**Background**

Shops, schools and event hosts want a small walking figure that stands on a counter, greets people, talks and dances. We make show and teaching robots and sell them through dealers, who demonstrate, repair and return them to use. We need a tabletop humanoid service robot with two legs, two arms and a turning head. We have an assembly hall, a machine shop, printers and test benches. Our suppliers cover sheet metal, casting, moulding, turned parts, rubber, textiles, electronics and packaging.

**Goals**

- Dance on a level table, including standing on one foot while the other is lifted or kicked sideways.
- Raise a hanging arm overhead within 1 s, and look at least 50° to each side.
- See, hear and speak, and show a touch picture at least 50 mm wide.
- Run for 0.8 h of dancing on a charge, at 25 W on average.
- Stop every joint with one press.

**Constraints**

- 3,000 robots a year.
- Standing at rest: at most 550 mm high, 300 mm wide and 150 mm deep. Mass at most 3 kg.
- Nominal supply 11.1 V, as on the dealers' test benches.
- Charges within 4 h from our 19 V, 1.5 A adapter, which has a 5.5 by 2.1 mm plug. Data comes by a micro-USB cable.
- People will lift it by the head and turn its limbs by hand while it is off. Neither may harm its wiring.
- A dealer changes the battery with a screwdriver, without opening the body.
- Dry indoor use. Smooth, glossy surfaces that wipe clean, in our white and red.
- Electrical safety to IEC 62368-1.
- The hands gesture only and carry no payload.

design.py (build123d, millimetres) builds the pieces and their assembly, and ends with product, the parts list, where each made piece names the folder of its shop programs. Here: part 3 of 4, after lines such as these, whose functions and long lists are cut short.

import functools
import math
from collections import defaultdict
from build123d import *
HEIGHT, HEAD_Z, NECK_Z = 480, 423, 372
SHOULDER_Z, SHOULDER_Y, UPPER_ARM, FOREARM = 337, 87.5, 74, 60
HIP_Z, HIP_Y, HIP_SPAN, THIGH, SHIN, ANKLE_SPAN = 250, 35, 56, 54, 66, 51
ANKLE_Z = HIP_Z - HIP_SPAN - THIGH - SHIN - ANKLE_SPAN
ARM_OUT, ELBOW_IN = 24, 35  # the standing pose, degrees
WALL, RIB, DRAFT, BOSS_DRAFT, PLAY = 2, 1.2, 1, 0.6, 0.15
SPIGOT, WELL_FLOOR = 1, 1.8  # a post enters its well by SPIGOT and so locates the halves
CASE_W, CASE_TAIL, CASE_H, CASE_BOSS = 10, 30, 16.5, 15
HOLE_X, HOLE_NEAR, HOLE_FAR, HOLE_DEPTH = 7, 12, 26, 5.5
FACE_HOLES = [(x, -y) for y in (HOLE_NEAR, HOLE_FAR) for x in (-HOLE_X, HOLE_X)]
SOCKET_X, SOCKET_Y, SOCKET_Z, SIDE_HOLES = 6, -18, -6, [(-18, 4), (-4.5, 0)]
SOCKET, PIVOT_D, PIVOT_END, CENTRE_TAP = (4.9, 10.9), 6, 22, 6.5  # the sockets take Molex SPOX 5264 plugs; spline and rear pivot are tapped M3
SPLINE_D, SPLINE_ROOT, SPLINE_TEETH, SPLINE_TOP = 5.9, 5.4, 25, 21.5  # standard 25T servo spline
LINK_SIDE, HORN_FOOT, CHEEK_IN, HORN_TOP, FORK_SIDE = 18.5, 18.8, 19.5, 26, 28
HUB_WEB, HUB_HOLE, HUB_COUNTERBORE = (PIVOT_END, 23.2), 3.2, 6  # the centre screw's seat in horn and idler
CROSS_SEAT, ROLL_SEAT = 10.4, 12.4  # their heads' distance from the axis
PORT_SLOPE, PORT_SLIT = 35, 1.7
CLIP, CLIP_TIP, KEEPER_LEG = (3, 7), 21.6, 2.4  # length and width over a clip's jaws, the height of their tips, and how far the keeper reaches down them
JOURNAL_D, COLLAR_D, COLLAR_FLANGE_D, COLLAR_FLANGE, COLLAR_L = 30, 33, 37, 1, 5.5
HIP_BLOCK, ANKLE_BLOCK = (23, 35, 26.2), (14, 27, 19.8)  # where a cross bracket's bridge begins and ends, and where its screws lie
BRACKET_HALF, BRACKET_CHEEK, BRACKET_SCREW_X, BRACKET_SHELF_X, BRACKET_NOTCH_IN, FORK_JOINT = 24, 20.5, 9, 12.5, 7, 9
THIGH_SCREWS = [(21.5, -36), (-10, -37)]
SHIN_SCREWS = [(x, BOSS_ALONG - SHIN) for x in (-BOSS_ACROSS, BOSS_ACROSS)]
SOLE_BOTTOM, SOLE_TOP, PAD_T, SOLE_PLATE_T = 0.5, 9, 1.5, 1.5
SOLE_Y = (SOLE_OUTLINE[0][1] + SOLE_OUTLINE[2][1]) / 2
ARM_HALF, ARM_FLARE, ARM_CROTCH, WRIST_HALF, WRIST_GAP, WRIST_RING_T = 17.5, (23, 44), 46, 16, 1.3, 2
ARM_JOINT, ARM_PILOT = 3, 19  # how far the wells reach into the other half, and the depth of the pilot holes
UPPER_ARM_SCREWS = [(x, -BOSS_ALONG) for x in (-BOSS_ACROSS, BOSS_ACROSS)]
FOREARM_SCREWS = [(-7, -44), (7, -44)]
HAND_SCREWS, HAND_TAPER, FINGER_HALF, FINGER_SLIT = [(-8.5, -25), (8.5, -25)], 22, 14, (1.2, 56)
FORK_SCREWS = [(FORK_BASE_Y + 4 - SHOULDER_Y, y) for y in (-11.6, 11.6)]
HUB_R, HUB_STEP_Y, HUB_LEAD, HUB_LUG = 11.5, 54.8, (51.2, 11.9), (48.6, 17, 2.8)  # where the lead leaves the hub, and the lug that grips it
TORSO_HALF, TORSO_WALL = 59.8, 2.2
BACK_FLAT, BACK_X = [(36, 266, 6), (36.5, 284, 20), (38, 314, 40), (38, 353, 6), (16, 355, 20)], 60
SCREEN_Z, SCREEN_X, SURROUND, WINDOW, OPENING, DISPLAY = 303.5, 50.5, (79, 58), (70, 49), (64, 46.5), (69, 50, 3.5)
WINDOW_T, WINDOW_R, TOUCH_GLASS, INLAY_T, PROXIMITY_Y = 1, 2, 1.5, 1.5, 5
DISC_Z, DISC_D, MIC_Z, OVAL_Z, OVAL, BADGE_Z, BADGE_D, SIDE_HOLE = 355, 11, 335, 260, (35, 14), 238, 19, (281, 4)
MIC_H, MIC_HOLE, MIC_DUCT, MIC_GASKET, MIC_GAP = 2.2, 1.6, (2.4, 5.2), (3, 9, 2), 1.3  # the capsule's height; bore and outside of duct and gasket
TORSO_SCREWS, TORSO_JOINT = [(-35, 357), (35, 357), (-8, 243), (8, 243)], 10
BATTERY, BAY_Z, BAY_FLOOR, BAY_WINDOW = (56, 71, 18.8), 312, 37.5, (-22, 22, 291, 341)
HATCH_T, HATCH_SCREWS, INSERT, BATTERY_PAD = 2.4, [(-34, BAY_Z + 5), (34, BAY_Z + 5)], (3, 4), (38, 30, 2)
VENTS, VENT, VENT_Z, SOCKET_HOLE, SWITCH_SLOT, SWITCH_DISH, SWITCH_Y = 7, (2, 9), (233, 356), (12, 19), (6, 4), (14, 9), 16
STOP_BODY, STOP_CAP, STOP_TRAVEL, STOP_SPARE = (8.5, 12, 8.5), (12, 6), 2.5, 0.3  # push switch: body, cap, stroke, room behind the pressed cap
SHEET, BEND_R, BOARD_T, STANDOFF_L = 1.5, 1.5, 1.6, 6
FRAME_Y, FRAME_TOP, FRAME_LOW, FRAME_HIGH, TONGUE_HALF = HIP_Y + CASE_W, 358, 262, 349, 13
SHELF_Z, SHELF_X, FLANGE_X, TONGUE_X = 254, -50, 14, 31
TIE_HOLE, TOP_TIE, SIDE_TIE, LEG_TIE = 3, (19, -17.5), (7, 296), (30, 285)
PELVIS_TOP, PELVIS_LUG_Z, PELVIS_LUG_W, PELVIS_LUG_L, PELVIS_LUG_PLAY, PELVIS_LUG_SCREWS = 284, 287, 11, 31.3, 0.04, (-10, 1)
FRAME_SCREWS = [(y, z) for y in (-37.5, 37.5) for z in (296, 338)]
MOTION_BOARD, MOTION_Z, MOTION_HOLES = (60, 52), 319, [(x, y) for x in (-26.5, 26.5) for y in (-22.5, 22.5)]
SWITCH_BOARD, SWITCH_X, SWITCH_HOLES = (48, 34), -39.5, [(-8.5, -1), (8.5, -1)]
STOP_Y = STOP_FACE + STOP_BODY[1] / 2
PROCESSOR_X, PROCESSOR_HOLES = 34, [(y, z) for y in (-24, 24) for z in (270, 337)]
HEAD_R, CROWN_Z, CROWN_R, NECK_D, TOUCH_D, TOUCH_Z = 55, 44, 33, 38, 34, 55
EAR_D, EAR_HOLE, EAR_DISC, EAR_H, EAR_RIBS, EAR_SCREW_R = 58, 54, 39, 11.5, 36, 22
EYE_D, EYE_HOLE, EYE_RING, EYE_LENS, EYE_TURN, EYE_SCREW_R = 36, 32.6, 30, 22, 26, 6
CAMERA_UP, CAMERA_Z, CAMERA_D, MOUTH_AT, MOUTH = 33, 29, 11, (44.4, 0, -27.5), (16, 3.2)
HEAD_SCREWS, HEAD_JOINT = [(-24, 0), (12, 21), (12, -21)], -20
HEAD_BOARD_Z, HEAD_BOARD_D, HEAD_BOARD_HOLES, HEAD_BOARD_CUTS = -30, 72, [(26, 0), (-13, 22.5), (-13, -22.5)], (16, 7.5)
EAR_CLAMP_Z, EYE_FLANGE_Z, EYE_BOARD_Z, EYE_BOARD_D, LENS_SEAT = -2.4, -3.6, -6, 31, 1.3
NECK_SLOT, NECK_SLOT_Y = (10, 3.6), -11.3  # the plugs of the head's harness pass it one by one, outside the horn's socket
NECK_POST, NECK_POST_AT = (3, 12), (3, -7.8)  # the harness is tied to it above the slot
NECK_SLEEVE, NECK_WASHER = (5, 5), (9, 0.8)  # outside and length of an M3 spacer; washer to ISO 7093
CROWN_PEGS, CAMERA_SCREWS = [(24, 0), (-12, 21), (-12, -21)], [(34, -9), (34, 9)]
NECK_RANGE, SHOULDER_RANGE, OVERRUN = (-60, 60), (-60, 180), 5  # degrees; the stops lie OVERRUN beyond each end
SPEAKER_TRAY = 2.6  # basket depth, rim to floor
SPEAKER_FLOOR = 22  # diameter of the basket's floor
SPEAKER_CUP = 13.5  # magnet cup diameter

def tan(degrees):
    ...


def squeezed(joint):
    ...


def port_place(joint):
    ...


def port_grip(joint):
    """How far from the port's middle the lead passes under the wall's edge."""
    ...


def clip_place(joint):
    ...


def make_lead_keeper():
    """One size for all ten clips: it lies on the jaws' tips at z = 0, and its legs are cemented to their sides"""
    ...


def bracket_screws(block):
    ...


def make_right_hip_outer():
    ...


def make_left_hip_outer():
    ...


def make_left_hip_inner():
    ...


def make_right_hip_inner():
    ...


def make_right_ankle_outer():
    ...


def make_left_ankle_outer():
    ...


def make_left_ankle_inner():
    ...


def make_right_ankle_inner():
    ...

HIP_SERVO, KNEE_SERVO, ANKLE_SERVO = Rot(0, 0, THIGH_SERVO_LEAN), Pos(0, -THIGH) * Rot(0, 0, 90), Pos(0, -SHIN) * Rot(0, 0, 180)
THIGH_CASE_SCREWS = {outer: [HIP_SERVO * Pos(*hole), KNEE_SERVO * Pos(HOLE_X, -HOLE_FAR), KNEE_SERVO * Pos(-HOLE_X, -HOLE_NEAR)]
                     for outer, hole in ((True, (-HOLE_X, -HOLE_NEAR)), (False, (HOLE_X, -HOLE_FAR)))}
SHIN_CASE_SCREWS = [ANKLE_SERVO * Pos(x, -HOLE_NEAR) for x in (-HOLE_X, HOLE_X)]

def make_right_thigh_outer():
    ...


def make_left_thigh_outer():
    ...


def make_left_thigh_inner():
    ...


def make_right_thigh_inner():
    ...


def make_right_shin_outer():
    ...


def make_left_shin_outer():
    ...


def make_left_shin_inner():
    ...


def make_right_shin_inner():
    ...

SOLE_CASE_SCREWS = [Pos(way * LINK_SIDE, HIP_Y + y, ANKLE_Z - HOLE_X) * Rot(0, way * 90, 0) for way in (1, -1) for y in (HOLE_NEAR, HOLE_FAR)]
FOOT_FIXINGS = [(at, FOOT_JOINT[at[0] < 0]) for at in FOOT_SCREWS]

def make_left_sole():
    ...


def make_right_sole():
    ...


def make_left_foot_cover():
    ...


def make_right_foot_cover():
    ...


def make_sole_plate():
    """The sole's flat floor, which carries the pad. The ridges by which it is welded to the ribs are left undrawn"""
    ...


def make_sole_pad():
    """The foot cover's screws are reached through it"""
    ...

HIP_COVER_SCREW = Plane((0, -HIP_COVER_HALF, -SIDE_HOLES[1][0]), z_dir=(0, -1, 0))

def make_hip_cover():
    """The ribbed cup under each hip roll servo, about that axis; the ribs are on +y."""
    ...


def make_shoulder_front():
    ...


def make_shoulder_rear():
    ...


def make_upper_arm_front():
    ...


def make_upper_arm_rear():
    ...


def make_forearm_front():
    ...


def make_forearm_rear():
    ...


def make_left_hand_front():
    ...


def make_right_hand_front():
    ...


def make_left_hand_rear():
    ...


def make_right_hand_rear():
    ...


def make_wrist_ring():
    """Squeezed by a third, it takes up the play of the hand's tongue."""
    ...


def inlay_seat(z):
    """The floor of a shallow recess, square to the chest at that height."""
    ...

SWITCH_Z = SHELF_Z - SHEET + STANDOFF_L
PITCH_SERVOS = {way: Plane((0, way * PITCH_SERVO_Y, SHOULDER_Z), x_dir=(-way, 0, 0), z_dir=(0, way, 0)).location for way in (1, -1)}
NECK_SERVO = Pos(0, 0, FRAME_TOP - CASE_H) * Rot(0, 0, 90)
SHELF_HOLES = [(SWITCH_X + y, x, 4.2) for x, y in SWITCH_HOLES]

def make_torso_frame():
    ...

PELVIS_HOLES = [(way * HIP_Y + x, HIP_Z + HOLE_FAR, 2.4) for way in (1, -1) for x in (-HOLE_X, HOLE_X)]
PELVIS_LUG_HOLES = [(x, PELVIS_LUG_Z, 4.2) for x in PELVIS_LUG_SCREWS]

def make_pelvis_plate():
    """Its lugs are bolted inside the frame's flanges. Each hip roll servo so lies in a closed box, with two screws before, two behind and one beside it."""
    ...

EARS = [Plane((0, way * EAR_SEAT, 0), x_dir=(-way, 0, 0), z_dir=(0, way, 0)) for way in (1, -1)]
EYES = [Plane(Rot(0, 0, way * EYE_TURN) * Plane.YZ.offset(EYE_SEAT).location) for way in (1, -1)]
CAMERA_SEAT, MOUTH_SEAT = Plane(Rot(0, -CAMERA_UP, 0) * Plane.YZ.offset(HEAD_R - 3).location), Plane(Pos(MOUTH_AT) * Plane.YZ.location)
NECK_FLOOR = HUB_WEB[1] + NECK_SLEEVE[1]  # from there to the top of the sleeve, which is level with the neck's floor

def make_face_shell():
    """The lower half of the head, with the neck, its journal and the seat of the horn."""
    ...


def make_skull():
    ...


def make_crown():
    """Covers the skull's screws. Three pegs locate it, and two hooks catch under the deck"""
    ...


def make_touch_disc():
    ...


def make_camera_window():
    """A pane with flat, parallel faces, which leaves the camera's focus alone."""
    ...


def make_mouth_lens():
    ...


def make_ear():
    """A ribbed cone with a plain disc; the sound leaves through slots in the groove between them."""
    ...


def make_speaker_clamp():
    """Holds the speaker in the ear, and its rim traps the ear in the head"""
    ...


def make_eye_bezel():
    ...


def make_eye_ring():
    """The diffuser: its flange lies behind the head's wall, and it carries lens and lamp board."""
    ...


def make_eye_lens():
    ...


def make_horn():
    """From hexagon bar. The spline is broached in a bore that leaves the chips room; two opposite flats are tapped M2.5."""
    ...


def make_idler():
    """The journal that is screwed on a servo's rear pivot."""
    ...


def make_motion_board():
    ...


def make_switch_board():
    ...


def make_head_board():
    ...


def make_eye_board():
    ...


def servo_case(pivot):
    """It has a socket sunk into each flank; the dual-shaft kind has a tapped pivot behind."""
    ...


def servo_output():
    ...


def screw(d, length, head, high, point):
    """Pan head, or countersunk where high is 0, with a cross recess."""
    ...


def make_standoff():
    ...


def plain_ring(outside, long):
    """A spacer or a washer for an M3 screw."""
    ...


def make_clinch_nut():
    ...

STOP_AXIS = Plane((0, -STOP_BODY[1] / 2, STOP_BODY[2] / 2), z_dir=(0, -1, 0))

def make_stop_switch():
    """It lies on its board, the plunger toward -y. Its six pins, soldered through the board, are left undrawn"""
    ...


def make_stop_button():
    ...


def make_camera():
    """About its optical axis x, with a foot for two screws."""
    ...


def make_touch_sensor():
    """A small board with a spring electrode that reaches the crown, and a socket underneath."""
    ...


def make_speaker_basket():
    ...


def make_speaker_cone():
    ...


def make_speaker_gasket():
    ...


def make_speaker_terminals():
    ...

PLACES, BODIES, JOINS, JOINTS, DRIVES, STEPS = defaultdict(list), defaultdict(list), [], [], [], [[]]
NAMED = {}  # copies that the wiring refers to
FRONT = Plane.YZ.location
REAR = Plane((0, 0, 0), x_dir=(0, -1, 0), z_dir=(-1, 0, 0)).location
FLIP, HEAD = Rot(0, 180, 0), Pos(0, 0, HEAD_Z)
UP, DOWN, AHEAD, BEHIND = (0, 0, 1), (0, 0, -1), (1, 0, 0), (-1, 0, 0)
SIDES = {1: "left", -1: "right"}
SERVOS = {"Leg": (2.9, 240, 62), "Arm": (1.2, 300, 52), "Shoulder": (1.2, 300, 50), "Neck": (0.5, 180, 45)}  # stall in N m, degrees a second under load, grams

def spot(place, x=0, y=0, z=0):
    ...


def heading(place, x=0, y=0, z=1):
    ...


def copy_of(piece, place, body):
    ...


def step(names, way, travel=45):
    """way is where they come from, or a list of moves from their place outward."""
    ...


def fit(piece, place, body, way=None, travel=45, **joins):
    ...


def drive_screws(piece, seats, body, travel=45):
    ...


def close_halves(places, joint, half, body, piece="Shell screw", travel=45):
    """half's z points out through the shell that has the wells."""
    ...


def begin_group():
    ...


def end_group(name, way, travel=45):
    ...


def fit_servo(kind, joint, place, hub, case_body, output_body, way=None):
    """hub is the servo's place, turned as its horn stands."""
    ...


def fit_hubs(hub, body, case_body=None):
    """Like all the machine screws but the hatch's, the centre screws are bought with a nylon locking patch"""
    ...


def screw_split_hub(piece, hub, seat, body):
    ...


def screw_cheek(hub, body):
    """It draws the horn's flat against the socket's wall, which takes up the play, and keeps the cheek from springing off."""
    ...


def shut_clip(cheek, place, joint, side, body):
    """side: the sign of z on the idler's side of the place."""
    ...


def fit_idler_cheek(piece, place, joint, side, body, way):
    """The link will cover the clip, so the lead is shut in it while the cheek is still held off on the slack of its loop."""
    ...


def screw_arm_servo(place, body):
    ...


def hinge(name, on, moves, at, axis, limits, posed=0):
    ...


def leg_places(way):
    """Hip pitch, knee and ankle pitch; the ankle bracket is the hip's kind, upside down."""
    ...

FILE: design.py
def build_leg(way):
    side, name = SIDES[way], SIDES[way].title()
    hip, thigh, shin, ankle, foot = (f"{side} {link}" for link in ("hip", "thigh", "shin", "ankle", "foot"))
    at_hip, at_knee, at_ankle = leg_places(way)
    hip_roll, ankle_roll = (Pos(0, way * HIP_Y, z) * FRONT for z in (HIP_Z, ANKLE_Z))
    out, inward, outer = (0, way, 0), (0, -way, 0), FLIP if way > 0 else Pos()
    knee_hub = at_knee * outer
    begin_group()
    NAMED[shin] = fit(f"{name} shin inner", at_knee, shin)
    fit_servo("Leg", f"{side} ankle pitch", at_ankle * outer, at_ankle * outer, shin, ankle, out)

    begin_group()
    NAMED[thigh] = fit(f"{name} thigh inner", at_hip, thigh)
    fit_servo("Leg", f"{side} hip pitch", at_hip * HIP_SERVO * outer, at_hip * outer, thigh, hip, out)
    fit_servo("Leg", f"{side} knee", at_hip * KNEE_SERVO * outer, knee_hub, thigh, shin, out)
    fit(f"{name} thigh outer", at_hip, thigh, out)
    close_halves(THIGH_SCREWS if way < 0 else [(-x, y) for x, y in THIGH_SCREWS], 0, at_hip * outer, thigh)
    drive_screws("Flush screw", [at_hip * at * turn * Pos(0, 0, LINK_SIDE) for half, turn in ((True, outer), (False, outer * FLIP))
                                 for at in THIGH_CASE_SCREWS[half]], thigh)
    hip_horn, knee_horn = fit_hubs(at_hip * outer, hip, thigh), fit_hubs(knee_hub, shin, thigh)
    end_group(thigh, out)
    shut_clip(NAMED[shin], at_knee, "knee", way, shin)
    fit(f"{name} shin outer", at_knee, shin, out, press=knee_horn)
    close_halves(SHIN_SCREWS, FORK_JOINT, at_knee * outer, shin)
    screw_cheek(knee_hub, shin)
    drive_screws("Flush screw", [at_knee * at * turn * Pos(0, 0, LINK_SIDE) for turn in (Pos(), FLIP) for at in SHIN_CASE_SCREWS], shin)

    ankle_horn = fit_hubs(at_ankle * outer, ankle, shin)
    fit_idler_cheek(f"{name} ankle inner", at_ankle, "ankle", way, ankle, inward)
    begin_group()
    fit_servo("Leg", f"{side} ankle roll", ankle_roll * Rot(0, 0, way * 90), ankle_roll, foot, ankle)
    fit_hubs(ankle_roll, ankle, foot)
    begin_group()
    NAMED[foot] = fit(f"{name} sole", Pos(), foot)
    plate = fit("Sole plate", Pos(0, (way - 1) * SOLE_Y, PAD_T), foot, DOWN, weld=NAMED[foot])
    end_group(f"{side} sole", DOWN)
    drive_screws("Flush screw", [Pos(0, (way - 1) * at.position.Y) * at for at in SOLE_CASE_SCREWS], foot)
    end_group(foot, out, 70)
    fit(f"{name} ankle outer", at_ankle, ankle, out, 80, press=ankle_horn)
    close_halves(bracket_screws(ANKLE_BLOCK), FORK_JOINT, at_ankle * outer * FLIP, ankle)
    screw_cheek(at_ankle * outer, ankle)
    screw_split_hub("Cheek screw", ankle_roll, ROLL_SEAT, ankle)
    fit(f"{name} foot cover", Pos(), foot, [(0, 0, 18), (0, way * 90, 0)])
    for (x, y), joint in FOOT_FIXINGS:
        close_halves([(0, 0)], 0, Pos(x, way * y, joint) * FLIP, foot)
    fit("Sole pad", Pos(0, (way - 1) * SOLE_Y), foot, DOWN, glue=plate)

    fit_idler_cheek(f"{name} hip inner", at_hip, "hip", way, hip, inward)
    begin_group()
    cover = Pos(0, way * HIP_Y, HIP_Z) * Rot(0, 0, 90 - 90 * way)
    fit_servo("Leg", f"{side} hip roll", hip_roll * Rot(0, 0, 180), hip_roll, "torso", hip)
    fit("Hip cover", cover, "torso", DOWN)
    drive_screws("Servo screw", [cover * HIP_COVER_SCREW.location], "torso")
    fit_hubs(hip_roll, hip, "torso")
    end_group(hip, out)
    fit(f"{name} hip outer", at_hip, hip, out, press=hip_horn)
    close_halves(bracket_screws(HIP_BLOCK), FORK_JOINT, at_hip * outer * FLIP, hip)
    screw_cheek(at_hip * outer, hip)
    screw_split_hub("Cheek screw", hip_roll, ROLL_SEAT, hip)
    end_group(f"{side} leg", DOWN)
    (along, across), _ = SIDE_HOLES
    drive_screws("Servo screw", [Plane((across, way * (FRAME_Y + SHEET), HIP_Z - along), z_dir=out).location,
                                 *(REAR * Pos(-way * (HIP_Y + x), HIP_Z + HOLE_FAR, CASE_H + SHEET) for x in (-HOLE_X, HOLE_X))], "torso")

    hinge(f"{side} hip roll", "torso", hip, hip_roll, (way, 0, 0), (-10, 40))
    hinge(f"{side} hip pitch", hip, thigh, at_hip, (0, -1, 0), (-30, 80))
    hinge(f"{side} knee", thigh, shin, at_knee, (0, 1, 0), (0, 100))
    hinge(f"{side} ankle pitch", shin, ankle, at_ankle, (0, -1, 0), (-45, 45))
    hinge(f"{side} ankle roll", ankle, foot, ankle_roll, (way, 0, 0), (-25, 25))


def arm_places(way):
    """Shoulder fork, upper arm, forearm and hand."""
    roll = Pos(0, way * SHOULDER_Y, SHOULDER_Z) * FRONT
    upper = roll * Rot(0, 0, way * ARM_OUT)
    fore = upper * Pos(0, -UPPER_ARM) * Rot(0, 0, -way * ELBOW_IN)
    return roll * Rot(0, 0, 90 - 90 * way), upper, fore, fore * Pos(0, -FOREARM - WRIST_GAP)


def build_arm(way):
    side, name = SIDES[way], SIDES[way].title()
    shoulder, upper, fore = (f"{side} {link}" for link in ("shoulder", "upper arm", "forearm"))
    at_fork, at_upper, at_fore, at_hand = arm_places(way)
    elbow_hub = at_upper * Pos(0, -UPPER_ARM)
    fit_hubs(PITCH_SERVOS[way], shoulder)
    begin_group()
    NAMED[upper] = fit("Upper arm rear", at_upper, upper)
    fit_servo("Arm", f"{side} shoulder roll", at_upper, at_fork, upper, shoulder, AHEAD)

    begin_group()
    NAMED[fore] = fit("Forearm rear", at_fore, fore)
    fit_servo("Arm", f"{side} elbow", at_fore, elbow_hub, fore, upper, AHEAD)
    begin_group()
    hand = fit(f"{name} hand rear", at_hand, fore)
    fit(f"{name} hand front", at_hand, fore, AHEAD)
    close_halves(HAND_SCREWS, 0, at_hand, fore)
    fit("Wrist ring", at_hand * Pos(0, (WRIST_GAP - WRIST_RING_T) / 2) * Rot(-90, 0, 0), fore, heading(at_hand, 0, 1, 0), glue=hand)
    end_group(f"{side} hand", AHEAD)
    fit("Forearm front", at_fore, fore, AHEAD)
    close_halves(FOREARM_SCREWS, 0, at_fore * FLIP, fore)
    screw_arm_servo(at_fore, fore)
    elbow_horn = fit_hubs(elbow_hub, upper, fore)
    end_group(fore, AHEAD)
    shut_clip(NAMED[upper], elbow_hub, "elbow", -1, upper)

    fit("Upper arm front", at_upper, upper, AHEAD, press=elbow_horn)
    close_halves(UPPER_ARM_SCREWS, ARM_JOINT, at_upper, upper)
    screw_arm_servo(at_upper, upper)
    roll_horn = fit_hubs(at_fork, shoulder, upper)
    fit_idler_cheek("Shoulder rear", at_fork, "shoulder", -1, shoulder, BEHIND)
    fit("Shoulder front", at_fork, shoulder, AHEAD, press=roll_horn)
    close_halves([(-x, y) for x, y in FORK_SCREWS], 0, at_fork * FLIP, shoulder)
    end_group(f"{side} arm", (0, way, 0))
    screw_split_hub("Hub screw", PITCH_SERVOS[way], CROSS_SEAT, shoulder)

    hinge(f"{side} shoulder pitch", "torso", shoulder, PITCH_SERVOS[way] * Pos(0, 0, CASE_H), (0, -1, 0), SHOULDER_RANGE)
    hinge(f"{side} shoulder roll", shoulder, upper, at_upper, (way, 0, 0), (0, 150), ARM_OUT)
    hinge(f"{side} elbow", upper, fore, at_fore, (-way, 0, 0), (0, 100), ELBOW_IN)


def build_head():
    horn = fit("Horn", NECK_SERVO, "head", UP)
    face = fit("Face shell", HEAD, "head", UP, press=horn)
    # The screw clamps washer, sleeve and horn on the spline, metal to metal; the washer's rim only keeps the shell's floor down
    fit("Neck sleeve", NECK_SERVO * Pos(0, 0, HUB_WEB[1]), "head", UP, 80)
    fit("Neck washer", NECK_SERVO * Pos(0, 0, NECK_FLOOR), "head", UP, 80)
    drive_screws("Neck screw", [NECK_SERVO * Pos(0, 0, NECK_FLOOR + NECK_WASHER[1])], "head", 80)
    fit("Mouth lens", HEAD * MOUTH_SEAT.location, "head", heading(MOUTH_SEAT.location), glue=face)
    fit("Head board", HEAD * Pos(0, 0, HEAD_BOARD_Z), "head", UP)
    drive_screws("Board screw", [HEAD * Pos(x, y, HEAD_BOARD_Z + BOARD_T) for x, y in HEAD_BOARD_HOLES], "head")
    for side, ear, eye in zip(SIDES.values(), EARS, EYES):
        ear, eye = HEAD * ear.location, HEAD * eye.location
        begin_group()
        fit("Ear", ear, "head")
        speaker = [copy_of(f"Speaker {part}", ear * Pos(0, 0, EAR_CLAMP_Z + 1.1), "head") for part in ("basket", "cone", "gasket", "terminals")]
        step(speaker, heading(ear * FLIP))
        fit("Speaker clamp", ear * Pos(0, 0, EAR_CLAMP_Z - BOARD_T), "head", heading(ear * FLIP), glue=speaker[0])
        drive_screws("Board screw", [ear * Pos(x, 0, EAR_CLAMP_Z - BOARD_T) * FLIP for x in (-EAR_SCREW_R, EAR_SCREW_R)], "head")
        end_group(f"{side} ear", UP, 70)
        begin_group()
        ring = fit("Eye ring", eye, "head")
        fit("Eye lens", eye * Pos(0, 0, LENS_SEAT), "head", heading(eye), glue=ring)
        fit("Eye bezel", eye, "head", heading(eye), glue=ring)
        fit("Eye board", eye * Pos(0, 0, EYE_BOARD_Z - BOARD_T), "head", heading(eye * FLIP))
        drive_screws("Board screw", [eye * Pos(x, 0, EYE_BOARD_Z - BOARD_T) * FLIP for x in (-EYE_SCREW_R, EYE_SCREW_R)], "head")
        end_group(f"{side} eye", UP, 70)
    begin_group()
    skull = fit("Skull", HEAD, "head")
    fit("Camera window", HEAD * CAMERA_SEAT.location, "head", heading(CAMERA_SEAT.location), glue=skull)
    fit("Camera", HEAD * Pos(0, 0, CAMERA_Z), "head", DOWN, 70)
    drive_screws("Board screw", [HEAD * Pos(x, y, CAMERA_Z - 5) * FLIP for x, y in CAMERA_SCREWS], "head", 70)
    fit("Touch sensor", HEAD * Pos(0, 0, CROWN_Z), "head", UP, glue=skull)
    end_group("skull", UP, 70)
    close_halves(HEAD_SCREWS, -HEAD_JOINT, HEAD, "head", "Body screw", 90)
    crown = fit("Crown", HEAD, "head", UP, snap=skull)
    fit("Touch disc", HEAD * Pos(0, 0, TOUCH_Z), "head", UP, glue=crown)
    hinge("neck", "torso", "head", Pos(0, 0, FRAME_TOP), UP, NECK_RANGE)


def build_frame():
    frame = fit("Torso frame", Pos(), "torso")
    for y, z in FRAME_SCREWS:
        fit("Clinch nut", FRONT * Pos(y, z, -CASE_H), "torso", AHEAD, press=frame)
    for y, z in MOTION_HOLES:
        fit("Standoff", REAR * Pos(y, MOTION_Z + z, CASE_H), "torso", AHEAD, press=frame)
    for x, y, _ in SHELF_HOLES:
        fit("Standoff", Pos(x, y, SHELF_Z - SHEET), "torso", DOWN, press=frame)
    for way, place in PITCH_SERVOS.items():
        fit_servo("Shoulder", f"{SIDES[way]} shoulder pitch", place, place, "torso", f"{SIDES[way]} shoulder", [(0, -way * 6, 0), (50, 0, 0)])
    fit_servo("Neck", "neck", NECK_SERVO, NECK_SERVO, "torso", "head", [(0, 0, -6), (50, 0, 0)])
    drive_screws("Servo screw", [place * Pos(x, y, CASE_H + SHEET) for place in (*PITCH_SERVOS.values(), NECK_SERVO) for x, y in FACE_HOLES], "torso")


MOTION_PLACE, SWITCH_PLACE = REAR * Pos(0, MOTION_Z, CASE_H + STANDOFF_L), Pos(SWITCH_X, 0, SWITCH_Z) * Rot(0, 0, -90)
PROCESSOR_PLACE, DISPLAY_PLACE = REAR * Pos(0, SCREEN_Z, -PROCESSOR_X), FRONT * Pos(0, SCREEN_Z, SCREEN_X - 1.2 * TORSO_WALL)


def fit_boards():
    begin_group()
    plate = fit("Pelvis plate", Pos(), "torso")
    seats = [Plane((x, way * FRAME_Y, z), z_dir=(0, way, 0)).location for way in SIDES for x, z, _ in PELVIS_LUG_HOLES]
    for seat in seats:
        fit("Clinch nut", seat * FLIP * Pos(0, 0, PELVIS_LUG_PLAY + SHEET), "torso", heading(seat * FLIP), 20, press=plate)
    end_group("pelvis", [(0, 0, 3), (50, 0, 0)])
    drive_screws("Servo screw", [FRONT * Pos(y, z, CASE_H + SHEET) for y, z, _ in PELVIS_HOLES], "torso")
    drive_screws("Frame screw", [seat * Pos(0, 0, SHEET) for seat in seats], "torso")
    begin_group()
    board, stop = fit("Switch board", SWITCH_PLACE, "torso"), SWITCH_PLACE * Pos(SWITCH_Y, STOP_Y, BOARD_T)
    switch = [copy_of("Stop switch", stop, "torso"), copy_of("Stop button", stop, "stop button")]
    step(switch, UP)
    JOINS.append([switch[0], board, "solder"])
    JOINTS.append({"name": "stop", "type": "slide", "on": "torso", "moves": "stop button", "at": spot(stop * STOP_AXIS.location), "axis": list(AHEAD),
                   "range": [0, STOP_TRAVEL], "holds_by": switch})
    end_group("switch board", BEHIND)
    fit("Motion board", MOTION_PLACE, "torso", BEHIND)
    for place, holes in ((SWITCH_PLACE, SWITCH_HOLES), (MOTION_PLACE, MOTION_HOLES)):
        drive_screws("Standoff screw", [place * Pos(x, y, BOARD_T) for x, y in holes], "torso")


def close_torso():
    for seat in (Plane((0, 0, NECK_Z + COLLAR_FLANGE), x_dir=(0, 1, 0), z_dir=DOWN),
                 *(Plane((0, way * (TORSO_HALF + PLAY + COLLAR_FLANGE), SHOULDER_Z), x_dir=(0, 0, -way), z_dir=(0, -way, 0)) for way in SIDES)):
        fit("Collar half", seat.location, "torso", AHEAD, 70)
        fit("Collar half", seat.location * Rot(0, 0, 180), "torso", BEHIND, 70)
    begin_group()
    chest = fit("Chest", FRONT, "torso")
    fit("Screen window", FRONT * Pos(0, SCREEN_Z, SCREEN_X - WINDOW_T), "torso", AHEAD, glue=chest)
    for piece, z in (("Chest disc", DISC_Z), ("Oval window", OVAL_Z), ("Badge", BADGE_Z)):
        fit(piece, FRONT * inlay_seat(z).location, "torso", AHEAD, glue=chest)
    fit("Display", DISPLAY_PLACE, "torso", BEHIND, 60, glue=chest)
    fit("Microphone gasket", FRONT * Pos(0, MIC_Z, PROCESSOR_X + MIC_H + MIC_GAP - MIC_GASKET[2]), "torso", BEHIND, 60, glue=chest)
    fit("Processor board", PROCESSOR_PLACE, "torso", BEHIND, 60)
    drive_screws("Board screw", [PROCESSOR_PLACE * Pos(y, z - SCREEN_Z, BOARD_T) for y, z in PROCESSOR_HOLES], "torso")
    end_group("chest", AHEAD, 80)
    begin_group()
    back = fit("Back", REAR, "torso")
    for y, z in HATCH_SCREWS:
        fit("Insert", REAR * Pos(y, z, BACK_X - HATCH_T), "torso", BEHIND, press=back)  # knurled and melted in, not pressed cold
    end_group("back", BEHIND, 90)
    drive_screws("Frame screw", [REAR * Pos(y, z, CASE_H + SHEET + SPIGOT + WELL_FLOOR) for y, z in FRAME_SCREWS], "torso", 60)
    close_halves(TORSO_SCREWS, TORSO_JOINT, REAR, "torso", "Body screw", 90)
    fit("Battery", REAR * Pos(0, BAY_Z, BAY_FLOOR), "torso", BEHIND)
    begin_group()
    hatch = fit("Battery hatch", REAR * Pos(0, 0, BACK_X - HATCH_T), "torso")
    fit("Battery pad", REAR * Pos(0, BAY_Z, BACK_X - HATCH_T - BATTERY_PAD[2]), "torso", AHEAD, glue=hatch)
    end_group("hatch", BEHIND)
    drive_screws("Flush screw", [REAR * Pos(y, z, BACK_X) for y, z in HATCH_SCREWS], "torso")


def build_robot():
    build_frame()
    for way in SIDES:
        build_leg(way)
    fit_boards()
    for way in SIDES:
        build_arm(way)
    build_head()
    close_torso()


# ---------------------------------------------------------------- wiring
# Rails
#   VBAT    11.1 V  pack, 15 A fuse on the motion board, MR30 plug (15 A), AWG16 silicone wire (21 A); 2.3 A on average while it dances,
#                   14.4 A with all 17 servos at rated torque. The charger on the switch board takes 19 V, gives 1 A up to 12.6 V and watches the pack's thermistor.
#   ADAPTER 19 V    1.5 A fuse on the switch board; 0.75 A for the charger, and 0.3 A for the 5 V converter, which then takes nothing from the pack
#   VSERVO  11.1 V  from VBAT through a transistor that needs both the stop button and the controller. A leg servo takes 1.1 A at rated torque and 3.2 A stalled,
#                   an arm servo 0.45 and 1.3 A; each ends a stall by itself within 2 s. Eight branches, each with its own fuse:
#                   both hip rolls, each thigh, each ankle: two servos, 2.2 A; resettable fuse that holds 3 A and trips by 5 A; 3 A contacts; AWG22 (5 A)
#                   each arm 1.35 A, neck 0.2 A; time-lag fuse 2 A; contacts 2 A or more; AWG26 (2.5 A)
#   +5V     5 V     2 A converter on the motion board, started by the power switch and held on by the controller until the processor has shut down;
#                   0.9 A: core module, amplifier and, through a 0.75 A fuse, camera, eyes and touch key
#   +3V3    3.3 V   a regulator on each of the two boards: controller and inertial sensor 20 mA; display, proximity sensor and microphone 100 mA
# Each servo holds its own driver and potentiometer, and answers on the three-wire bus:
#   motion board J2, J3 -> hip roll, -> hip pitch -> knee, and -> ankle pitch -> ankle roll;  J4, J5 -> shoulder pitch -> shoulder roll -> elbow;  J6 -> neck
# At a fork the lead lies in its braid in a loose turn round the idler's boss, squeezed in the cheek's shut clip and in the link's closed port:
#   the joint winds and unwinds it, and no plug feels the motion.
# Power switch, stop button, adapter and charger: switch lead to motion board J8. USB socket: USB lead to processor board J4. Display: flat cable to processor board J2.
# Touch key, eyes and speakers: their leads to the head board, and the neck harness on to processor board J3. The camera's screened cable runs with it, unbroken, to J5.

LEG_PINS = [(2, 1, 3), (6, 5, 4), (10, 9, 7)]  # ground, supply and data of ankle, thigh and hip roll in a leg's plug
RATED_AMPS = {"Leg": 1.1, "Arm": 0.45, "Neck": 0.2}
SWITCH_NETS = [("GND", "black", 1.3), ("ADAPTER", "orange", 0.3), ("CHARGE", "red", 1), ("POWER", "yellow", 0.01), ("NTC", "white", 0.01), ("STOP", "blue", 0.01),
               ("FULL", "green", 0.01), ("CHARGING", "brown", 0.01)]
HEAD_NETS = [("+5V>HEAD_5V", "red", 0.3), ("GND", "black", 0.3), ("LAMPS", "yellow", 0.01), ("TOUCH", "blue", 0.01), ("SPK_P", "orange", 0.2), ("SPK_N", "brown", 0.2)]
CAMERA_NETS = [("HEAD_5V", "red", 0.1), ("USB_DM", "white", 0.01), ("USB_DP", "green", 0.01), ("GND", "black", 0.1), ("GND", "bare", 0.01)]  # the last drains the screen


def socket(board, ref, **words):
    return {"board": board, "ref": ref} | words


def flank(joint, toward):
    """The socket in that flank of a servo which faces toward."""
    case, place = NAMED[joint]
    way = math.copysign(1, Vector(heading(place, 1, 0, 0)).dot(Vector(toward)))
    return {"on": case, "by": "SPOX 3", "at": spot(place, way * SOCKET_X, SOCKET_Y, SOCKET_Z), "out": heading(place, way, 0, 0), "row": heading(place)}


def servo_end(joint, toward):
    """The plug of a lead that is threaded first: it goes into its servo just before that goes into the shell."""
    return flank(joint, toward) | {"after": NAMED[joint][0]}


def gripped(by, at, along, **words):
    return {"by": by, "at": list(at), "along": list(along)} | words


def clipped(by, place, joint, side, after):
    """side: the sign of z on the idler's side of the place."""
    clip = place * clip_place(joint)
    return gripped(by, spot(clip, 0, 0, side * (CLIP_TIP + squeezed(joint) / 2)), heading(clip, 1, 0, 0), after=after)


def ported(link, place, joint, side, onward=1):
    """The port is threaded while the link's half is still empty. onward: the sign of the port's own x in which the lead comes out."""
    port, back = place * port_place(joint), port_grip(joint)
    return gripped(link, spot(port, -onward * back, 0, side * (LINK_SIDE - WALL / 2 - back * tan(PORT_SLOPE))), heading(port, onward, 0, side * tan(PORT_SLOPE)), after=link)


def tied(at, along, to="Torso frame-1", **words):
    return {"tie": to, "at": list(at), "along": list(along)} | words


def harness(name, after, ends, wires, *ways):
    """Each way runs from end to end by free lengths, points and holds. wires: (net, from, to, kind, amps)."""
    found = [item for way in ways for item in way if isinstance(item, dict)]
    runs = [[f"h{found.index(item)}" if isinstance(item, dict) else item for item in way] for way in ways]
    return {"name": name, "after": after, "ends": ends, "holds": {f"h{found.index(item)}": item for item in found}, "runs": runs, "wires": wires}


def lead(name, after, wires, first, *way):
    """A harness of one run, whose other end comes last. wires: (net, first pin, second pin, kind, amps)."""
    *way, last = way
    return harness(name, after, {"a": first, "b": last}, [[net, f"a.{pin}", f"b.{other}", kind, amps] for net, pin, other, kind, amps in wires], ["a", *way, "b"])


def twisted(wiring):
    return wiring | {"runs": [{"via": run, "cover": "twisted"} for run in wiring["runs"]]}


def braided(wiring):
    """Braid covers each run from its first fixed hold to its last, and with that every stretch that flexes."""
    fixed, runs = [name for name, hold in wiring["holds"].items() if "by" in hold or "tie" in hold], []
    for run in wiring["runs"]:
        held = [k for k, item in enumerate(run) if item in fixed]
        runs += [run[:held[0] + 1], {"via": run[held[0]:held[-1] + 1], "cover": "braid"}, run[held[-1]:]] if held else [run]
    return wiring | {"runs": runs}


def straight(size, nets):
    return [(net, pin, pin, f"{size} {colour} flex", amps) for pin, (net, colour, amps) in enumerate(nets, 1)]


def bus(rail, kind, servos):
    """Ground, supply and data for so many servos at their rated torque. All are black, as they show behind the joints."""
    size, amps = "AWG22" if kind == "Leg" else "AWG26", round(servos * RATED_AMPS[kind], 2)
    return [*straight(size, [("GND", "black", amps), (rail, "black", amps)]), ("BUS", 3, 3, "AWG26 black flex", 0.01)]


def leg_leads(way):
    side, name = SIDES[way], SIDES[way].title()
    at_hip, at_knee, at_ankle = leg_places(way)
    upright_ankle = at_knee * Pos(0, -SHIN)
    hip, thigh, shin, ankle, foot = (NAMED[f"{side} {link}"] for link in ("hip", "thigh", "shin", "ankle", "foot"))
    thigh_rail, ankle_rail = f"V_{side.upper()}_THIGH", f"V_{side.upper()}_ANKLE"

    def by(place, *points):
        """Forward, up and inward from a joint."""
        return [spot(place, x, y, way * z) for x, y, z in points]

    def notch(half, place, y):
        return gripped(half, spot(place, WALL - BRACKET_HALF - 0.3, y), BEHIND, after=half.replace("inner", "outer"))

    ends = {"board": socket("Motion board-1", "J2" if way > 0 else "J3", keyed="label", after="Motion board-1"),
            "roll": flank(f"{side} hip roll", (0, -way, 0)) | {"after": f"{name} hip outer-1"},
            "thigh": servo_end(f"{side} hip pitch", BEHIND), "shin": flank(f"{side} ankle pitch", BEHIND) | {"after": f"@{side} thigh"}}
    branches = (("shin", ankle_rail, 2), ("thigh", thigh_rail, 2), ("roll", "V_HIP_ROLL", 1))
    wires = [[net, f"board.{LEG_PINS[k][pin - 1]}", f"{end}.{pin}", kind, amps] for k, (end, rail, servos) in enumerate(branches)
             for net, pin, _, kind, amps in bus(rail, "Leg", servos)]
    fork = {"at": spot(at_hip, -13, -2), "along": list(DOWN)}
    return [
        harness(f"{name} leg harness", thigh, ends, wires,
                ["board", 43, [-22, way * 11, 280], [-8, way * 14, 274], "roll"],
                ["board", 24, [-24, way * 19, 283], tied((-CASE_H - SHEET - 2.5, way * LEG_TIE[0], LEG_TIE[1]), (0, way, 0), after="Motion board-1"),
                 85, [-25, way * 39, 278], [-31, way * 37, 250], [-33, way * HIP_Y, 229], notch(hip, at_hip, HIP_BLOCK[1] - BRACKET_NOTCH_IN),
                 38, *by(at_hip, (-16, 29, 6), (-16.5, 28, 19)), clipped(hip, at_hip, "hip", way, f"@{side} hip cheek"),
                 74, *by(at_hip, (-13, 0, 23), (-9, -9, 23), (0, -13, 23), (12, -6, 22)), ported(thigh, at_hip, "hip", way),
                 39, *by(at_hip, (6, 12.8, 11), (-4, 13, 6), (-12, 7, 2)), fork],
                [fork, 27, *by(at_hip, (-13, -15, 4)), "thigh"],
                [fork, 49, *by(at_hip, (-11, -20, -3), (-5.5, -31, 3), (-5.5, -39.5, 11)), ported(thigh, at_knee, "knee", way),
                 70, *by(at_knee, (14, 7, 22), (17, -5, 23), (7, -16, 23)), clipped(shin, at_knee, "knee", way, NAMED[shin, "keeper"]),
                 44, *by(at_knee, (-15, -24, 22.5), (-14.6, -32, 18), (-13, -39, 9)), "shin"]),
        lead(f"{name} thigh lead", NAMED[f"{side} knee"][0], bus(thigh_rail, "Leg", 1), flank(f"{side} hip pitch", AHEAD),
             44, *by(at_hip, (20.5, -19, 4), (20, -28, -2), (15, -35, 1)), flank(f"{side} knee", UP)),
        lead(f"{name} ankle lead", shin, bus(ankle_rail, "Leg", 1), servo_end(f"{side} ankle pitch", AHEAD),
             46, *by(upright_ankle, (12.3, 13, 1), (12, 3, -1), (12, -5, 7)), ported(shin, upright_ankle, "ankle", way),
             59, *by(upright_ankle, (8, 10, 22), (0, 13, 23), (-10, 8, 23), (-13, -2, 24)), clipped(ankle, at_ankle, "ankle", way, f"@{side} ankle cheek"),
             34, *by(upright_ankle, (-16.5, -21, 18), (-16, -21, 6)), notch(ankle, upright_ankle, BRACKET_NOTCH_IN - ANKLE_BLOCK[1]),
             65, [-28.5, way * 37, 48], [-27, way * 47, 30], [-28, way * 53, 15],
             gripped(foot, (-CASE_H - WALL / 2, way * (HIP_Y - SOCKET_Y), SOLE_TOP + 1.9), AHEAD, after=f"@{side} foot"),
             16, [-10, way * (HIP_Y - SOCKET_Y), SOLE_TOP + 0.5], servo_end(f"{side} ankle roll", DOWN)),
    ]


def arm_leads(way):
    """Bending the elbow winds its lead on the idler's boss, and turning it outward unwinds it"""
    side, name = SIDES[way], SIDES[way].title()
    fork, upper, fore = (NAMED[f"{side} {link}"] for link in ("shoulder", "upper arm", "forearm"))
    rail, outward, inward = f"V_{side.upper()}_ARM", (0, way, 0), (0, -way, 0)
    at_fork, at_upper, at_fore, _ = arm_places(way)
    at_elbow = at_upper * Pos(0, -UPPER_ARM)

    def at(x, y, z):
        return [x, way * y, SHOULDER_Z + z]

    def by(place, *points):
        """Outward, up the arm and rearward from a joint."""
        return [spot(place, way * x, y, -z) for x, y, z in points]

    return [
        lead(f"{name} arm feed", "Motion board-1", bus(rail, "Arm", 3), socket("Motion board-1", "J4" if way > 0 else "J5", keyed="label"),
             40, at(-24, 41, -20), at(-19.8, 33, -18), at(-15, 24, -18), flank(f"{side} shoulder pitch", BEHIND) | {"after": "@pelvis"}),
        lead(f"{name} shoulder lead", upper, bus(rail, "Arm", 2),
             flank(f"{side} shoulder pitch", AHEAD) | {"after": f"@{side} arm", "keyed": "label"}, 68, at(16, 27, -22), at(19, 41, -36), at(18, 48, -44), at(13, 48, -52),
             tied((SIDE_TIE[0], way * (FRAME_Y + SHEET + 1.4), SIDE_TIE[1]), UP, after=f"@{side} arm"),
             116, at(-5, 50, -34), at(-21, 50, -31), at(-30, 49, -18), at(-18, 51, -12), at(-8, 51, -25),
             gripped(fork, at(0, HUB_LEAD[0], 1 - HUB_LUG[1]), UP, after=f"@{side} shoulder cheek"),
             54, at(0, 53, -12.4), at(0, 56, -HUB_LEAD[1]), at(0, 59, -9), at(0, 61, -4), at(-5, 65, 1), at(-16, 66.5, 6), at(-22.5, 70, 7),
             clipped(fork, at_fork, "shoulder", -1, f"@{side} shoulder cheek"),
             83, at(-24, 79, -11), at(-24, 93, -13), at(-23, 101, -1), at(-22, 94, 12), ported(upper, at_upper, "shoulder", -1, way),
             47, *by(at_upper, (-9.6, 9.6, 11), (-13, -2, 5), (-14, -13, 5)), servo_end(f"{side} shoulder roll", inward)),
        lead(f"{name} elbow lead", NAMED[f"{side} shoulder roll"][0], bus(rail, "Arm", 1), flank(f"{side} shoulder roll", outward),
             50, *by(at_upper, (13, -24, 6), (13.6, -35, 10), (5, -41, 18)), clipped(upper, at_elbow, "elbow", -1, NAMED[upper, "keeper"]),
             88, *by(at_elbow, (10, 11, 23), (11, -5, 23), (0, -11, 23), (-11, -3, 22), (-8, 10, 21)), ported(fore, at_fore, "elbow", -1, -way),
             47, *by(at_fore, (9.6, 9.6, 11), (13, -2, 5), (14, -13, 5)), servo_end(f"{side} elbow", outward)),
    ]


def torso_leads():
    glass = {"on": "Display-1", "by": "FFC 12", "at": spot(DISPLAY_PLACE, 22, 0, -DISPLAY[2] - 1), "out": [0, 1, 0], "row": list(UP)}
    pack = {"on": "Battery-1", "by": "lead", "at": [-BAY_FLOOR, -14, BAY_Z], "out": [0.6, 0, -0.8], "row": [0, 1, 0], "pitch": 3}
    return [
        lead("Neck servo lead", "Motion board-1", bus("V_NECK", "Neck", 1), socket("Motion board-1", "J6", keyed="label"), 33, [-20, 17, 354],
             {"by": "tape", "on": NAMED["left shoulder pitch"][0], "at": [0, 20, SHOULDER_Z + CASE_W + 1.1], "along": list(AHEAD)}, 41, [16, 22, 345], [18, 18, 336],
             flank("neck", (0, 1, 0)) | {"keyed": "label"}),
        lead("Switch lead", "Motion board-1", straight("AWG26", SWITCH_NETS), socket("Switch board-1", "J2"),
             75, [-29, -19, 277], [-28, -30, 286], [-28, -46, 291], [-27, -42, 304], socket("Motion board-1", "J8")),
        lead("Board link", "Motion board-1",
             straight("AWG26", [("+5V", "red", 0.9), ("GND", "black", 0.9), ("TO_HOST", "green", 0.01), ("TO_MOTION", "white", 0.01), ("RESET", "blue", 0.01)]),
             socket("Motion board-1", "J7"), 120, [-24, 39, 304], [-20.2, 28, 302], [-20.2, 12, 294], [-16, 5, 285], [-5, 14, 292], [8, 20, 296],
             [12, 5, 290], socket("Processor board-1", "J1")),
        twisted(lead("USB lead", "Motion board-1",
                     straight("AWG30", [("VBUS", "red", 0.01), ("OTG_DM", "white", 0.01), ("OTG_DP", "green", 0.01), ("GND", "black", 0.01)]),
                     socket("Switch board-1", "J3"),
                     135, [-40, 7, 271], [-24, 0, 275], [-10, -2, 279], [-2, -26, 292], [12, -26, 296], socket("Processor board-1", "J4"))),
        lead("Battery lead", "Back-1",
             [("VBAT", 1, 1, "AWG16 red silicone", 14.4), ("NTC", 2, 2, "AWG22 white silicone", 0.01), ("GND", 3, 3, "AWG16 black silicone", 14.4)],
             socket("Motion board-1", "J1"), 100, [-30, 16, 324], [-31, 19, 308], [-31, 2, 298], pack),
        {"name": "Display cable", "after": "Processor board-1", "ends": {"a": glass | {"after": "Display-1"}, "b": socket("Processor board-1", "J2")}, "holds": {},
         "runs": [["a", 28, [37.5, 36.5, SCREEN_Z], "b"]], "cables": [{"kind": "FFC 12-way 0.5 pitch", "d": 0.3, "from": "a", "to": "b", "amps": 0.1}]},
    ]

def neck_harness():
    """Six wires for the head board, and the camera's own cable: a twisted 90 ohm pair and two supply cores inside a screen."""
    ends = {"head": socket("Head board-1", "J1", after="Head board-1"), "chest": socket("Processor board-1", "J3"), "port": socket("Processor board-1", "J5"),
            "camera": {"on": "Camera-1", "by": "JST SH 5", "at": spot(HEAD, 30, 0, CAMERA_Z), "out": list(BEHIND), "row": [0, 1, 0]}}
    upper, lower = {"at": [2, -4, 399], "along": list(DOWN)}, {"at": [16, -29, 347], "along": [-3, 1, -10]}
    post, tie = tied((NECK_POST_AT[0], NECK_SLOT_Y + 0.2, NECK_Z + 6), DOWN, "Face shell-1"), tied((*TOP_TIE, FRAME_TOP + SHEET + 1.8), (0, -1, 0))
    wires = [[net, f"head.{pin}", f"chest.{other}", kind, amps] for net, pin, other, kind, amps in straight("AWG30", HEAD_NETS)]
    cores = [[net, str(pin), str(pin), colour, amps] for pin, (net, colour, amps) in enumerate(CAMERA_NETS, 1)]
    return harness("Neck harness", "Neck screw-1", ends, wires,
                   ["head", 37, [-7, -2, 411], upper], ["camera", 125, [8, 2, 450], [-10, 14, 438], [-8, 14, 420], [2, -2, 412], upper],
                   [upper, 23, post, 120, [-1.5, -11, 367], [-9, -9.5, 362.5], [-16, -1, 361.5], [-14, 14, 361.5], [1, 24, 361.5], [16, 15, 361.5], [19, -2, 361.5], tie,
                    22, [19, -27, 356], lower],
                   [lower, 36, [16, -27, 336], [17, -19, 337], "chest"], [lower, 35, [13, -26, 337], [14, -20, 331], "port"]
                   ) | {"cables": [{"kind": "4x0.035 screened USB 2.0 robot cable", "d": 1.6, "from": "camera", "to": "port", "cores": cores}]}


def head_leads():
    def at(x, y, z):
        return spot(HEAD, x, y, z)

    supply = lambda amps, *signals: straight("AWG30", [("+5V", "red", amps), *((net, colour, 0.01) for net, colour in signals), ("GND", "black", amps)])
    leads = [
        lead("Touch key lead", "Head board-1", supply(0.01, ("TOUCH", "blue")), socket("Head board-1", "J6", keyed="blue wire"), 108, at(-6, 10, -10),
             at(-10, -18, 2), at(-8, -16, 22),
             {"on": "Touch sensor-1", "by": "JST SH 3", "at": at(0, 0, CROWN_Z - 4), "out": list(DOWN), "row": list(AHEAD)}),
    ]
    for number, (way, ear) in enumerate(zip(SIDES, EARS), 1):
        side, coil = SIDES[way], ("SPK_P", "SPK_MID", "SPK_N")[number - 1:number + 1]
        pads = HEAD * ear.location * Pos(0, -(SPEAKER_FLOOR + SPEAKER_CUP) / 4, EAR_CLAMP_Z - SPEAKER_TRAY - 0.2)
        leads += [
            lead(f"{side.title()} eye lead", f"@{side} eye", supply(0.1, ("LAMPS", "yellow")),
                 socket("Head board-1", f"J{number + 1}", keyed="yellow wire; either eye fits either socket"),
                 45, at(14, way * 11.5, -4), socket(f"Eye board-{number}", "J1")),
            lead(f"{side.title()} speaker lead", f"@{side} ear", straight("AWG30", [(coil[0], "red", 0.2), (coil[1], "black", 0.2)]),
                 socket("Head board-1", f"J{number + 3}", keyed="either speaker serves either socket"),
                 36, at(-1, way * 27, -3), {"on": f"Speaker terminals-{number}", "by": "solder", "at": spot(pads), "out": heading(pads * FLIP), "row": list(AHEAD),
                                            "pitch": 0.2 * SPEAKER_CUP}),
        ]
    return leads


def harnesses():
    return [*(braided(one) for way in SIDES for one in leg_leads(way) + arm_leads(way)), *torso_leads(), braided(neck_harness()), *head_leads()]


# ---------------------------------------------------------------- the product

WHITE, RED = "#f1f0ec plastic", "#b5191a plastic"
PAIRS = [(side, half) for side in ("Left", "Right") for half in ("outer", "inner")]
MADE = [  # material, finish, pieces
    ("ABS", WHITE, ["Face shell", "Ear", "Speaker clamp", "Chest", "Back", "Battery hatch", "Upper arm front", "Upper arm rear", "Forearm front", "Forearm rear",
                    "Left hand front", "Left hand rear",
                    "Right hand front", "Right hand rear", "Left foot cover", "Right foot cover", *(f"{side} thigh {half}" for side, half in PAIRS)]),
    ("ABS", RED, ["Skull", "Crown", "Left sole", "Right sole", "Sole plate"]),
    ("PC-ABS", RED, ["Shoulder front", "Shoulder rear", "Hip cover", *(f"{side} {link} {half}" for link in ("hip", "shin", "ankle") for side, half in PAIRS)]),
    ("ABS", "#47474a plastic", ["Touch disc", "Lead keeper"]),
    ("PC", "#8fb2c6 plastic", ["Eye bezel"]),
    ("PC", "#cdf3f8 plastic", ["Eye ring"]),
    ("PC", "#241d1a plastic", ["Eye lens", "Camera window", "Mouth lens"]),
    ("PC", "#b9babd plastic", ["Chest disc"]),
    ("acrylic", "#222625 plastic", ["Screen window", "Oval window"]),
    ("acrylic", "#c8461e plastic", ["Badge"]),
    ("acetal (POM)", WHITE, ["Collar half", "Idler"]),
    ("aluminium 6061-T6", "aluminium", ["Horn"]),
    ("aluminium 5052-H32", "black anodised", ["Torso frame", "Pelvis plate"]),
    ("rubber", "black rubber", ["Sole pad"]),
    ("foam", "black foam", ["Battery pad", "Wrist ring", "Microphone gasket"]),
    ("FR4", "green plastic", ["Motion board", "Switch board", "Processor board", "Head board", "Eye board"]),
]
SCREWS = {"Shell screw": "TAPPING 2.2x9.5", "Board screw": "TAPPING 2.2x6.5", "Body screw": "TAPPING 2.9x9.5", "Cheek screw": "ISO7045 M2.5x8",
          "Hub screw": "ISO7045 M2.5x6", "Horn screw": "ISO7045 M3x6", "Neck screw": "ISO7045 M3x12", "Frame screw": "ISO7045 M3x6",
          "Servo screw": "ISO7045 M2x6", "Flush screw": "ISO10642 M2x6", "Standoff screw": "ISO7045 M2.5x5", "Standoff": "STANDOFF M2.5x6",
          "Clinch nut": "CLINCH M3", "Insert": "INSERT M2x4"}
STOP_SWITCH = "latching push switch, right-angle, two poles, six through-hole pins, 30 V 0.1 A, with red cap 12"
SPEAKER = "small loudspeaker 28 x 5, 8 ohm, 0.5 W"


def piece_list():
    pieces = {name: {"folder": name.lower().replace(" ", "_"), "material": material, "finish": finish} for material, finish, names in MADE for name in names}
    pieces |= {name: {"bought": standard} for name, standard in SCREWS.items()}
    tapped = [([x, y, way * CASE_H], [x, y, way * (CASE_H - HOLE_DEPTH)]) for way in (1, -1) for x, y in FACE_HOLES]
    tapped += [([way * CASE_W, y, z], [way * (CASE_W - HOLE_DEPTH), y, z]) for way in (1, -1) for y, z in SIDE_HOLES]
    for kind, (stall, _, grams) in SERVOS.items():
        dual = kind in ("Leg", "Arm")
        unit = f"serial bus servo 40 x 20 x 40.5, 11.1 V, {stall} N m, metal gears, potentiometer, {'dual' if dual else 'single'} shaft"
        pivot = [{"male": False, "d": 3, "pitch": 0.5, "from": [0, 0, -PIVOT_END], "to": [0, 0, CENTRE_TAP - PIVOT_END]}] * dual
        pieces[f"{kind} servo case"] = {"bought": unit, "material": "PA6-GF30", "finish": "black plastic", "grams": grams - 3,
                                        "threads": [{"male": False, "d": 2, "pitch": 0.4, "from": a, "to": b} for a, b in tapped] + pivot}
        pieces[f"{kind} servo output"] = {"bought": unit, "material": "steel", "finish": "steel", "grams": 3,
                                          "threads": [{"male": False, "d": 3, "pitch": 0.5, "from": [0, 0, SPLINE_TOP], "to": [0, 0, SPLINE_TOP - CENTRE_TAP]}]}
    return pieces | {
        "Battery": {"bought": "lithium-ion battery pack 3S 18650, 11.1 V 2200 mAh, 15 A, with protection, balancer and thermistor", "material": "lithium cells",
                    "finish": "blue plastic", "grams": 145},
        "Display": {"bought": "TFT display module 2.8 inch, 320 x 240, with capacitive touch glass for a 1 mm cover, 3.3 V 0.3 W", "material": "glass",
                    "finish": "black plastic", "grams": 22},
        "Camera": {"bought": "USB camera module 2 MP, 5 V 0.5 W", "material": "PC", "finish": "black plastic", "grams": 3},
        "Touch sensor": {"bought": "capacitive touch key module with spring electrode, 5 V", "material": "FR4", "finish": "green plastic", "grams": 1.5},
        "Neck sleeve": {"bought": "round spacer M3 x 5, plain, bore 3.2, outside 5", "material": "zinc steel", "finish": "zinc steel", "grams": 0.45},
        "Neck washer": {"bought": "large washer ISO7093 M3, 9 x 0.8", "material": "zinc steel", "finish": "zinc steel", "grams": 0.35},
        "Stop switch": {"bought": STOP_SWITCH, "material": "PA6", "finish": "black plastic", "grams": 1},
        "Stop button": {"bought": STOP_SWITCH, "material": "ABS", "finish": RED, "grams": 0.6},
        "Speaker basket": {"bought": SPEAKER, "material": "zinc steel", "finish": "zinc steel", "grams": 5.2},
        "Speaker cone": {"bought": SPEAKER, "material": "paper or polyester film", "finish": "black", "grams": 0.16, "flexible": True},
        "Speaker gasket": {"bought": SPEAKER, "material": "grey board", "finish": "grey", "grams": 0.08},
        "Speaker terminals": {"bought": SPEAKER, "material": "epoxy board with solder pads", "finish": "green", "grams": 0.03},
    }


def dance():
    """A greeting and a few bars of its dance: it looks round, waves, lifts each knee, kicks sideways and throws up both arms."""
    def pose(seconds, neck=0, **limbs):
        names = {"arm": ("shoulder pitch", "shoulder roll", "elbow"), "leg": ("hip roll", "hip pitch", "knee", "ankle pitch", "ankle roll")}
        move = {f"{side} {joint}": limbs.get(f"{side}_{limb}", [0] * 5)[k] for side in SIDES.values() for limb in names for k, joint in enumerate(names[limb])}
        return {"move": move | {"neck": neck}, "seconds": seconds}

    def on_one_foot(stance, free, look):
        """It bends one knee and leans its trunk over that foot before it lifts the other, and sets that down before it leans back.
        So the standing hip roll bears under 0.9 N m, and the weight stays some 15 to 20 mm inside the pad's edge."""
        on, off = f"{stance}_leg", f"{free}_leg"
        lean = {on: (-5, 18, 33, 15, 9), off: (5, 0, 0, 0, -9), f"{stance}_arm": (0, 65, -35), f"{free}_arm": (0, 5, 0)}
        return [pose(0.8, 0, **lean),
                pose(0.8, look, **lean | {on: (2, 18, 33, 15, 9), off: (0, 50, 75, 25, -11), f"{stance}_arm": (70, 40, 20), f"{free}_arm": (-45, 5, 0)}),
                pose(0.6, 0, **lean | {on: (9, 18, 33, 15, 9), off: (7, 0, 0, 0, -20)}),
                pose(1, 0, **lean)]

    return [pose(0.9, -40, right_arm=(165, 25, 20), left_arm=(0, 60, -30)),
            pose(0.4, -20, right_arm=(165, 15, -30), left_arm=(0, 100, -35)),
            pose(0.4, 0, right_arm=(90, 25, 20), left_arm=(0, 60, -30)),
            *on_one_foot("right", "left", 35),
            *on_one_foot("left", "right", -35),
            pose(0.9, 0, right_arm=(175, 25, 5), left_arm=(175, 25, 5)),
            pose(0.9)]


if __name__ == "__main__":
    build_robot()

    def copies(piece, part):
        return [place * part for place in PLACES[piece]]

    assembly = Compound(children=[
        *copies("Torso frame", make_torso_frame()),  # Torso frame
        *copies("Clinch nut", make_clinch_nut()),  # Clinch nut
        *copies("Standoff", make_standoff()),  # Standoff
        *copies("Shoulder servo case", servo_case(pivot=False)),  # Shoulder servo case
        *copies("Shoulder servo output", servo_output()),  # Shoulder servo output
        *copies("Neck servo case", servo_case(pivot=False)),  # Neck servo case
        *copies("Neck servo output", servo_output()),  # Neck servo output
        *copies("Servo screw", screw(2, 6, 4, 1.6, 0.3)),  # Servo screw
        *copies("Left shin inner", make_left_shin_inner()),  # Left shin inner
        *copies("Leg servo case", servo_case(pivot=True)),  # Leg servo case
        *copies("Leg servo output", servo_output()),  # Leg servo output
        *copies("Left thigh inner", make_left_thigh_inner()),  # Left thigh inner
        *copies("Left thigh outer", make_left_thigh_outer()),  # Left thigh outer
        *copies("Shell screw", screw(2.2, 9.5, 4.2, 1.8, 1.8)),  # Shell screw
        *copies("Flush screw", screw(2, 6, 4.5, 0, 0.2)),  # Flush screw
        *copies("Horn", make_horn()),  # Horn
        *copies("Horn screw", screw(3, 6, 5.6, 2.4, 0.4)),  # Horn screw
        *copies("Idler", make_idler()),  # Idler
        *copies("Lead keeper", make_lead_keeper()),  # Lead keeper
        *copies("Left shin outer", make_left_shin_outer()),  # Left shin outer
        *copies("Left ankle inner", make_left_ankle_inner()),  # Left ankle inner
        *copies("Left sole", make_left_sole()),  # Left sole
        *copies("Left ankle outer", make_left_ankle_outer()),  # Left ankle outer
        *copies("Cheek screw", screw(2.5, 8, 5, 2.1, 0.3)),  # Cheek screw
        *copies("Hub screw", screw(2.5, 6, 5, 2.1, 0.3)),  # Hub screw
        *copies("Sole plate", make_sole_plate()),  # Sole plate
        *copies("Left foot cover", make_left_foot_cover()),  # Left foot cover
        *copies("Sole pad", make_sole_pad()),  # Sole pad
        *copies("Left hip inner", make_left_hip_inner()),  # Left hip inner
        *copies("Hip cover", make_hip_cover()),  # Hip cover
        *copies("Left hip outer", make_left_hip_outer()),  # Left hip outer
        *copies("Right shin inner", make_right_shin_inner()),  # Right shin inner
        *copies("Right thigh inner", make_right_thigh_inner()),  # Right thigh inner
        *copies("Right thigh outer", make_right_thigh_outer()),  # Right thigh outer
        *copies("Right shin outer", make_right_shin_outer()),  # Right shin outer
        *copies("Right ankle inner", make_right_ankle_inner()),  # Right ankle inner
        *copies("Right sole", make_right_sole()),  # Right sole
        *copies("Right ankle outer", make_right_ankle_outer()),  # Right ankle outer
        *copies("Right foot cover", make_right_foot_cover()),  # Right foot cover
        *copies("Right hip inner", make_right_hip_inner()),  # Right hip inner
        *copies("Right hip outer", make_right_hip_outer()),  # Right hip outer
        *copies("Pelvis plate", make_pelvis_plate()),  # Pelvis plate
        *copies("Switch board", make_switch_board()),  # Switch board
        *copies("Stop switch", make_stop_switch()),  # Stop switch
        *copies("Stop button", make_stop_button()),  # Stop button
        *copies("Standoff screw", screw(2.5, 5, 5, 2.1, 0.3)),  # Standoff screw
        *copies("Motion board", make_motion_board()),  # Motion board
        *copies("Upper arm rear", make_upper_arm_rear()),  # Upper arm rear
        *copies("Arm servo case", servo_case(pivot=True)),  # Arm servo case
        *copies("Arm servo output", servo_output()),  # Arm servo output
        *copies("Forearm rear", make_forearm_rear()),  # Forearm rear
        *copies("Left hand rear", make_left_hand_rear()),  # Left hand rear
        *copies("Left hand front", make_left_hand_front()),  # Left hand front
        *copies("Wrist ring", make_wrist_ring()),  # Wrist ring
        *copies("Forearm front", make_forearm_front()),  # Forearm front
        *copies("Upper arm front", make_upper_arm_front()),  # Upper arm front
        *copies("Shoulder rear", make_shoulder_rear()),  # Shoulder rear
        *copies("Shoulder front", make_shoulder_front()),  # Shoulder front
        *copies("Right hand rear", make_right_hand_rear()),  # Right hand rear
        *copies("Right hand front", make_right_hand_front()),  # Right hand front
        *copies("Face shell", make_face_shell()),  # Face shell
        *copies("Neck sleeve", plain_ring(*NECK_SLEEVE)),  # Neck sleeve
        *copies("Neck washer", plain_ring(*NECK_WASHER)),  # Neck washer
        *copies("Neck screw", screw(3, 12, 5.6, 2.4, 0.4)),  # Neck screw
        *copies("Mouth lens", make_mouth_lens()),  # Mouth lens
        *copies("Head board", make_head_board()),  # Head board
        *copies("Board screw", screw(2.2, 6.5, 4.2, 1.8, 1.8)),  # Board screw
        *copies("Ear", make_ear()),  # Ear
        *copies("Speaker basket", make_speaker_basket()),  # Speaker basket
        *copies("Speaker cone", make_speaker_cone()),  # Speaker cone
        *copies("Speaker gasket", make_speaker_gasket()),  # Speaker gasket
        *copies("Speaker terminals", make_speaker_terminals()),  # Speaker terminals
        *copies("Speaker clamp", make_speaker_clamp()),  # Speaker clamp
        *copies("Eye ring", make_eye_ring()),  # Eye ring
        *copies("Eye lens", make_eye_lens()),  # Eye lens
        *copies("Eye bezel", make_eye_bezel()),  # Eye bezel
        *copies("Eye board", make_eye_board()),  # Eye board
        *copies("Skull", make_skull()),  # Skull
        *copies("Camera window", make_camera_window()),  # Camera window
        *copies("Camera", make_camera()),  # Camera
        *copies("Touch sensor", make_touch_sensor()),  # Touch sensor
        *copies("Body screw", screw(2.9, 9.5, 5.5, 2.4, 2.3)),  # Body screw
        *copies("Crown", make_crown()),  # Crown
        *copies("Touch disc", make_touch_disc()),  # Touch disc
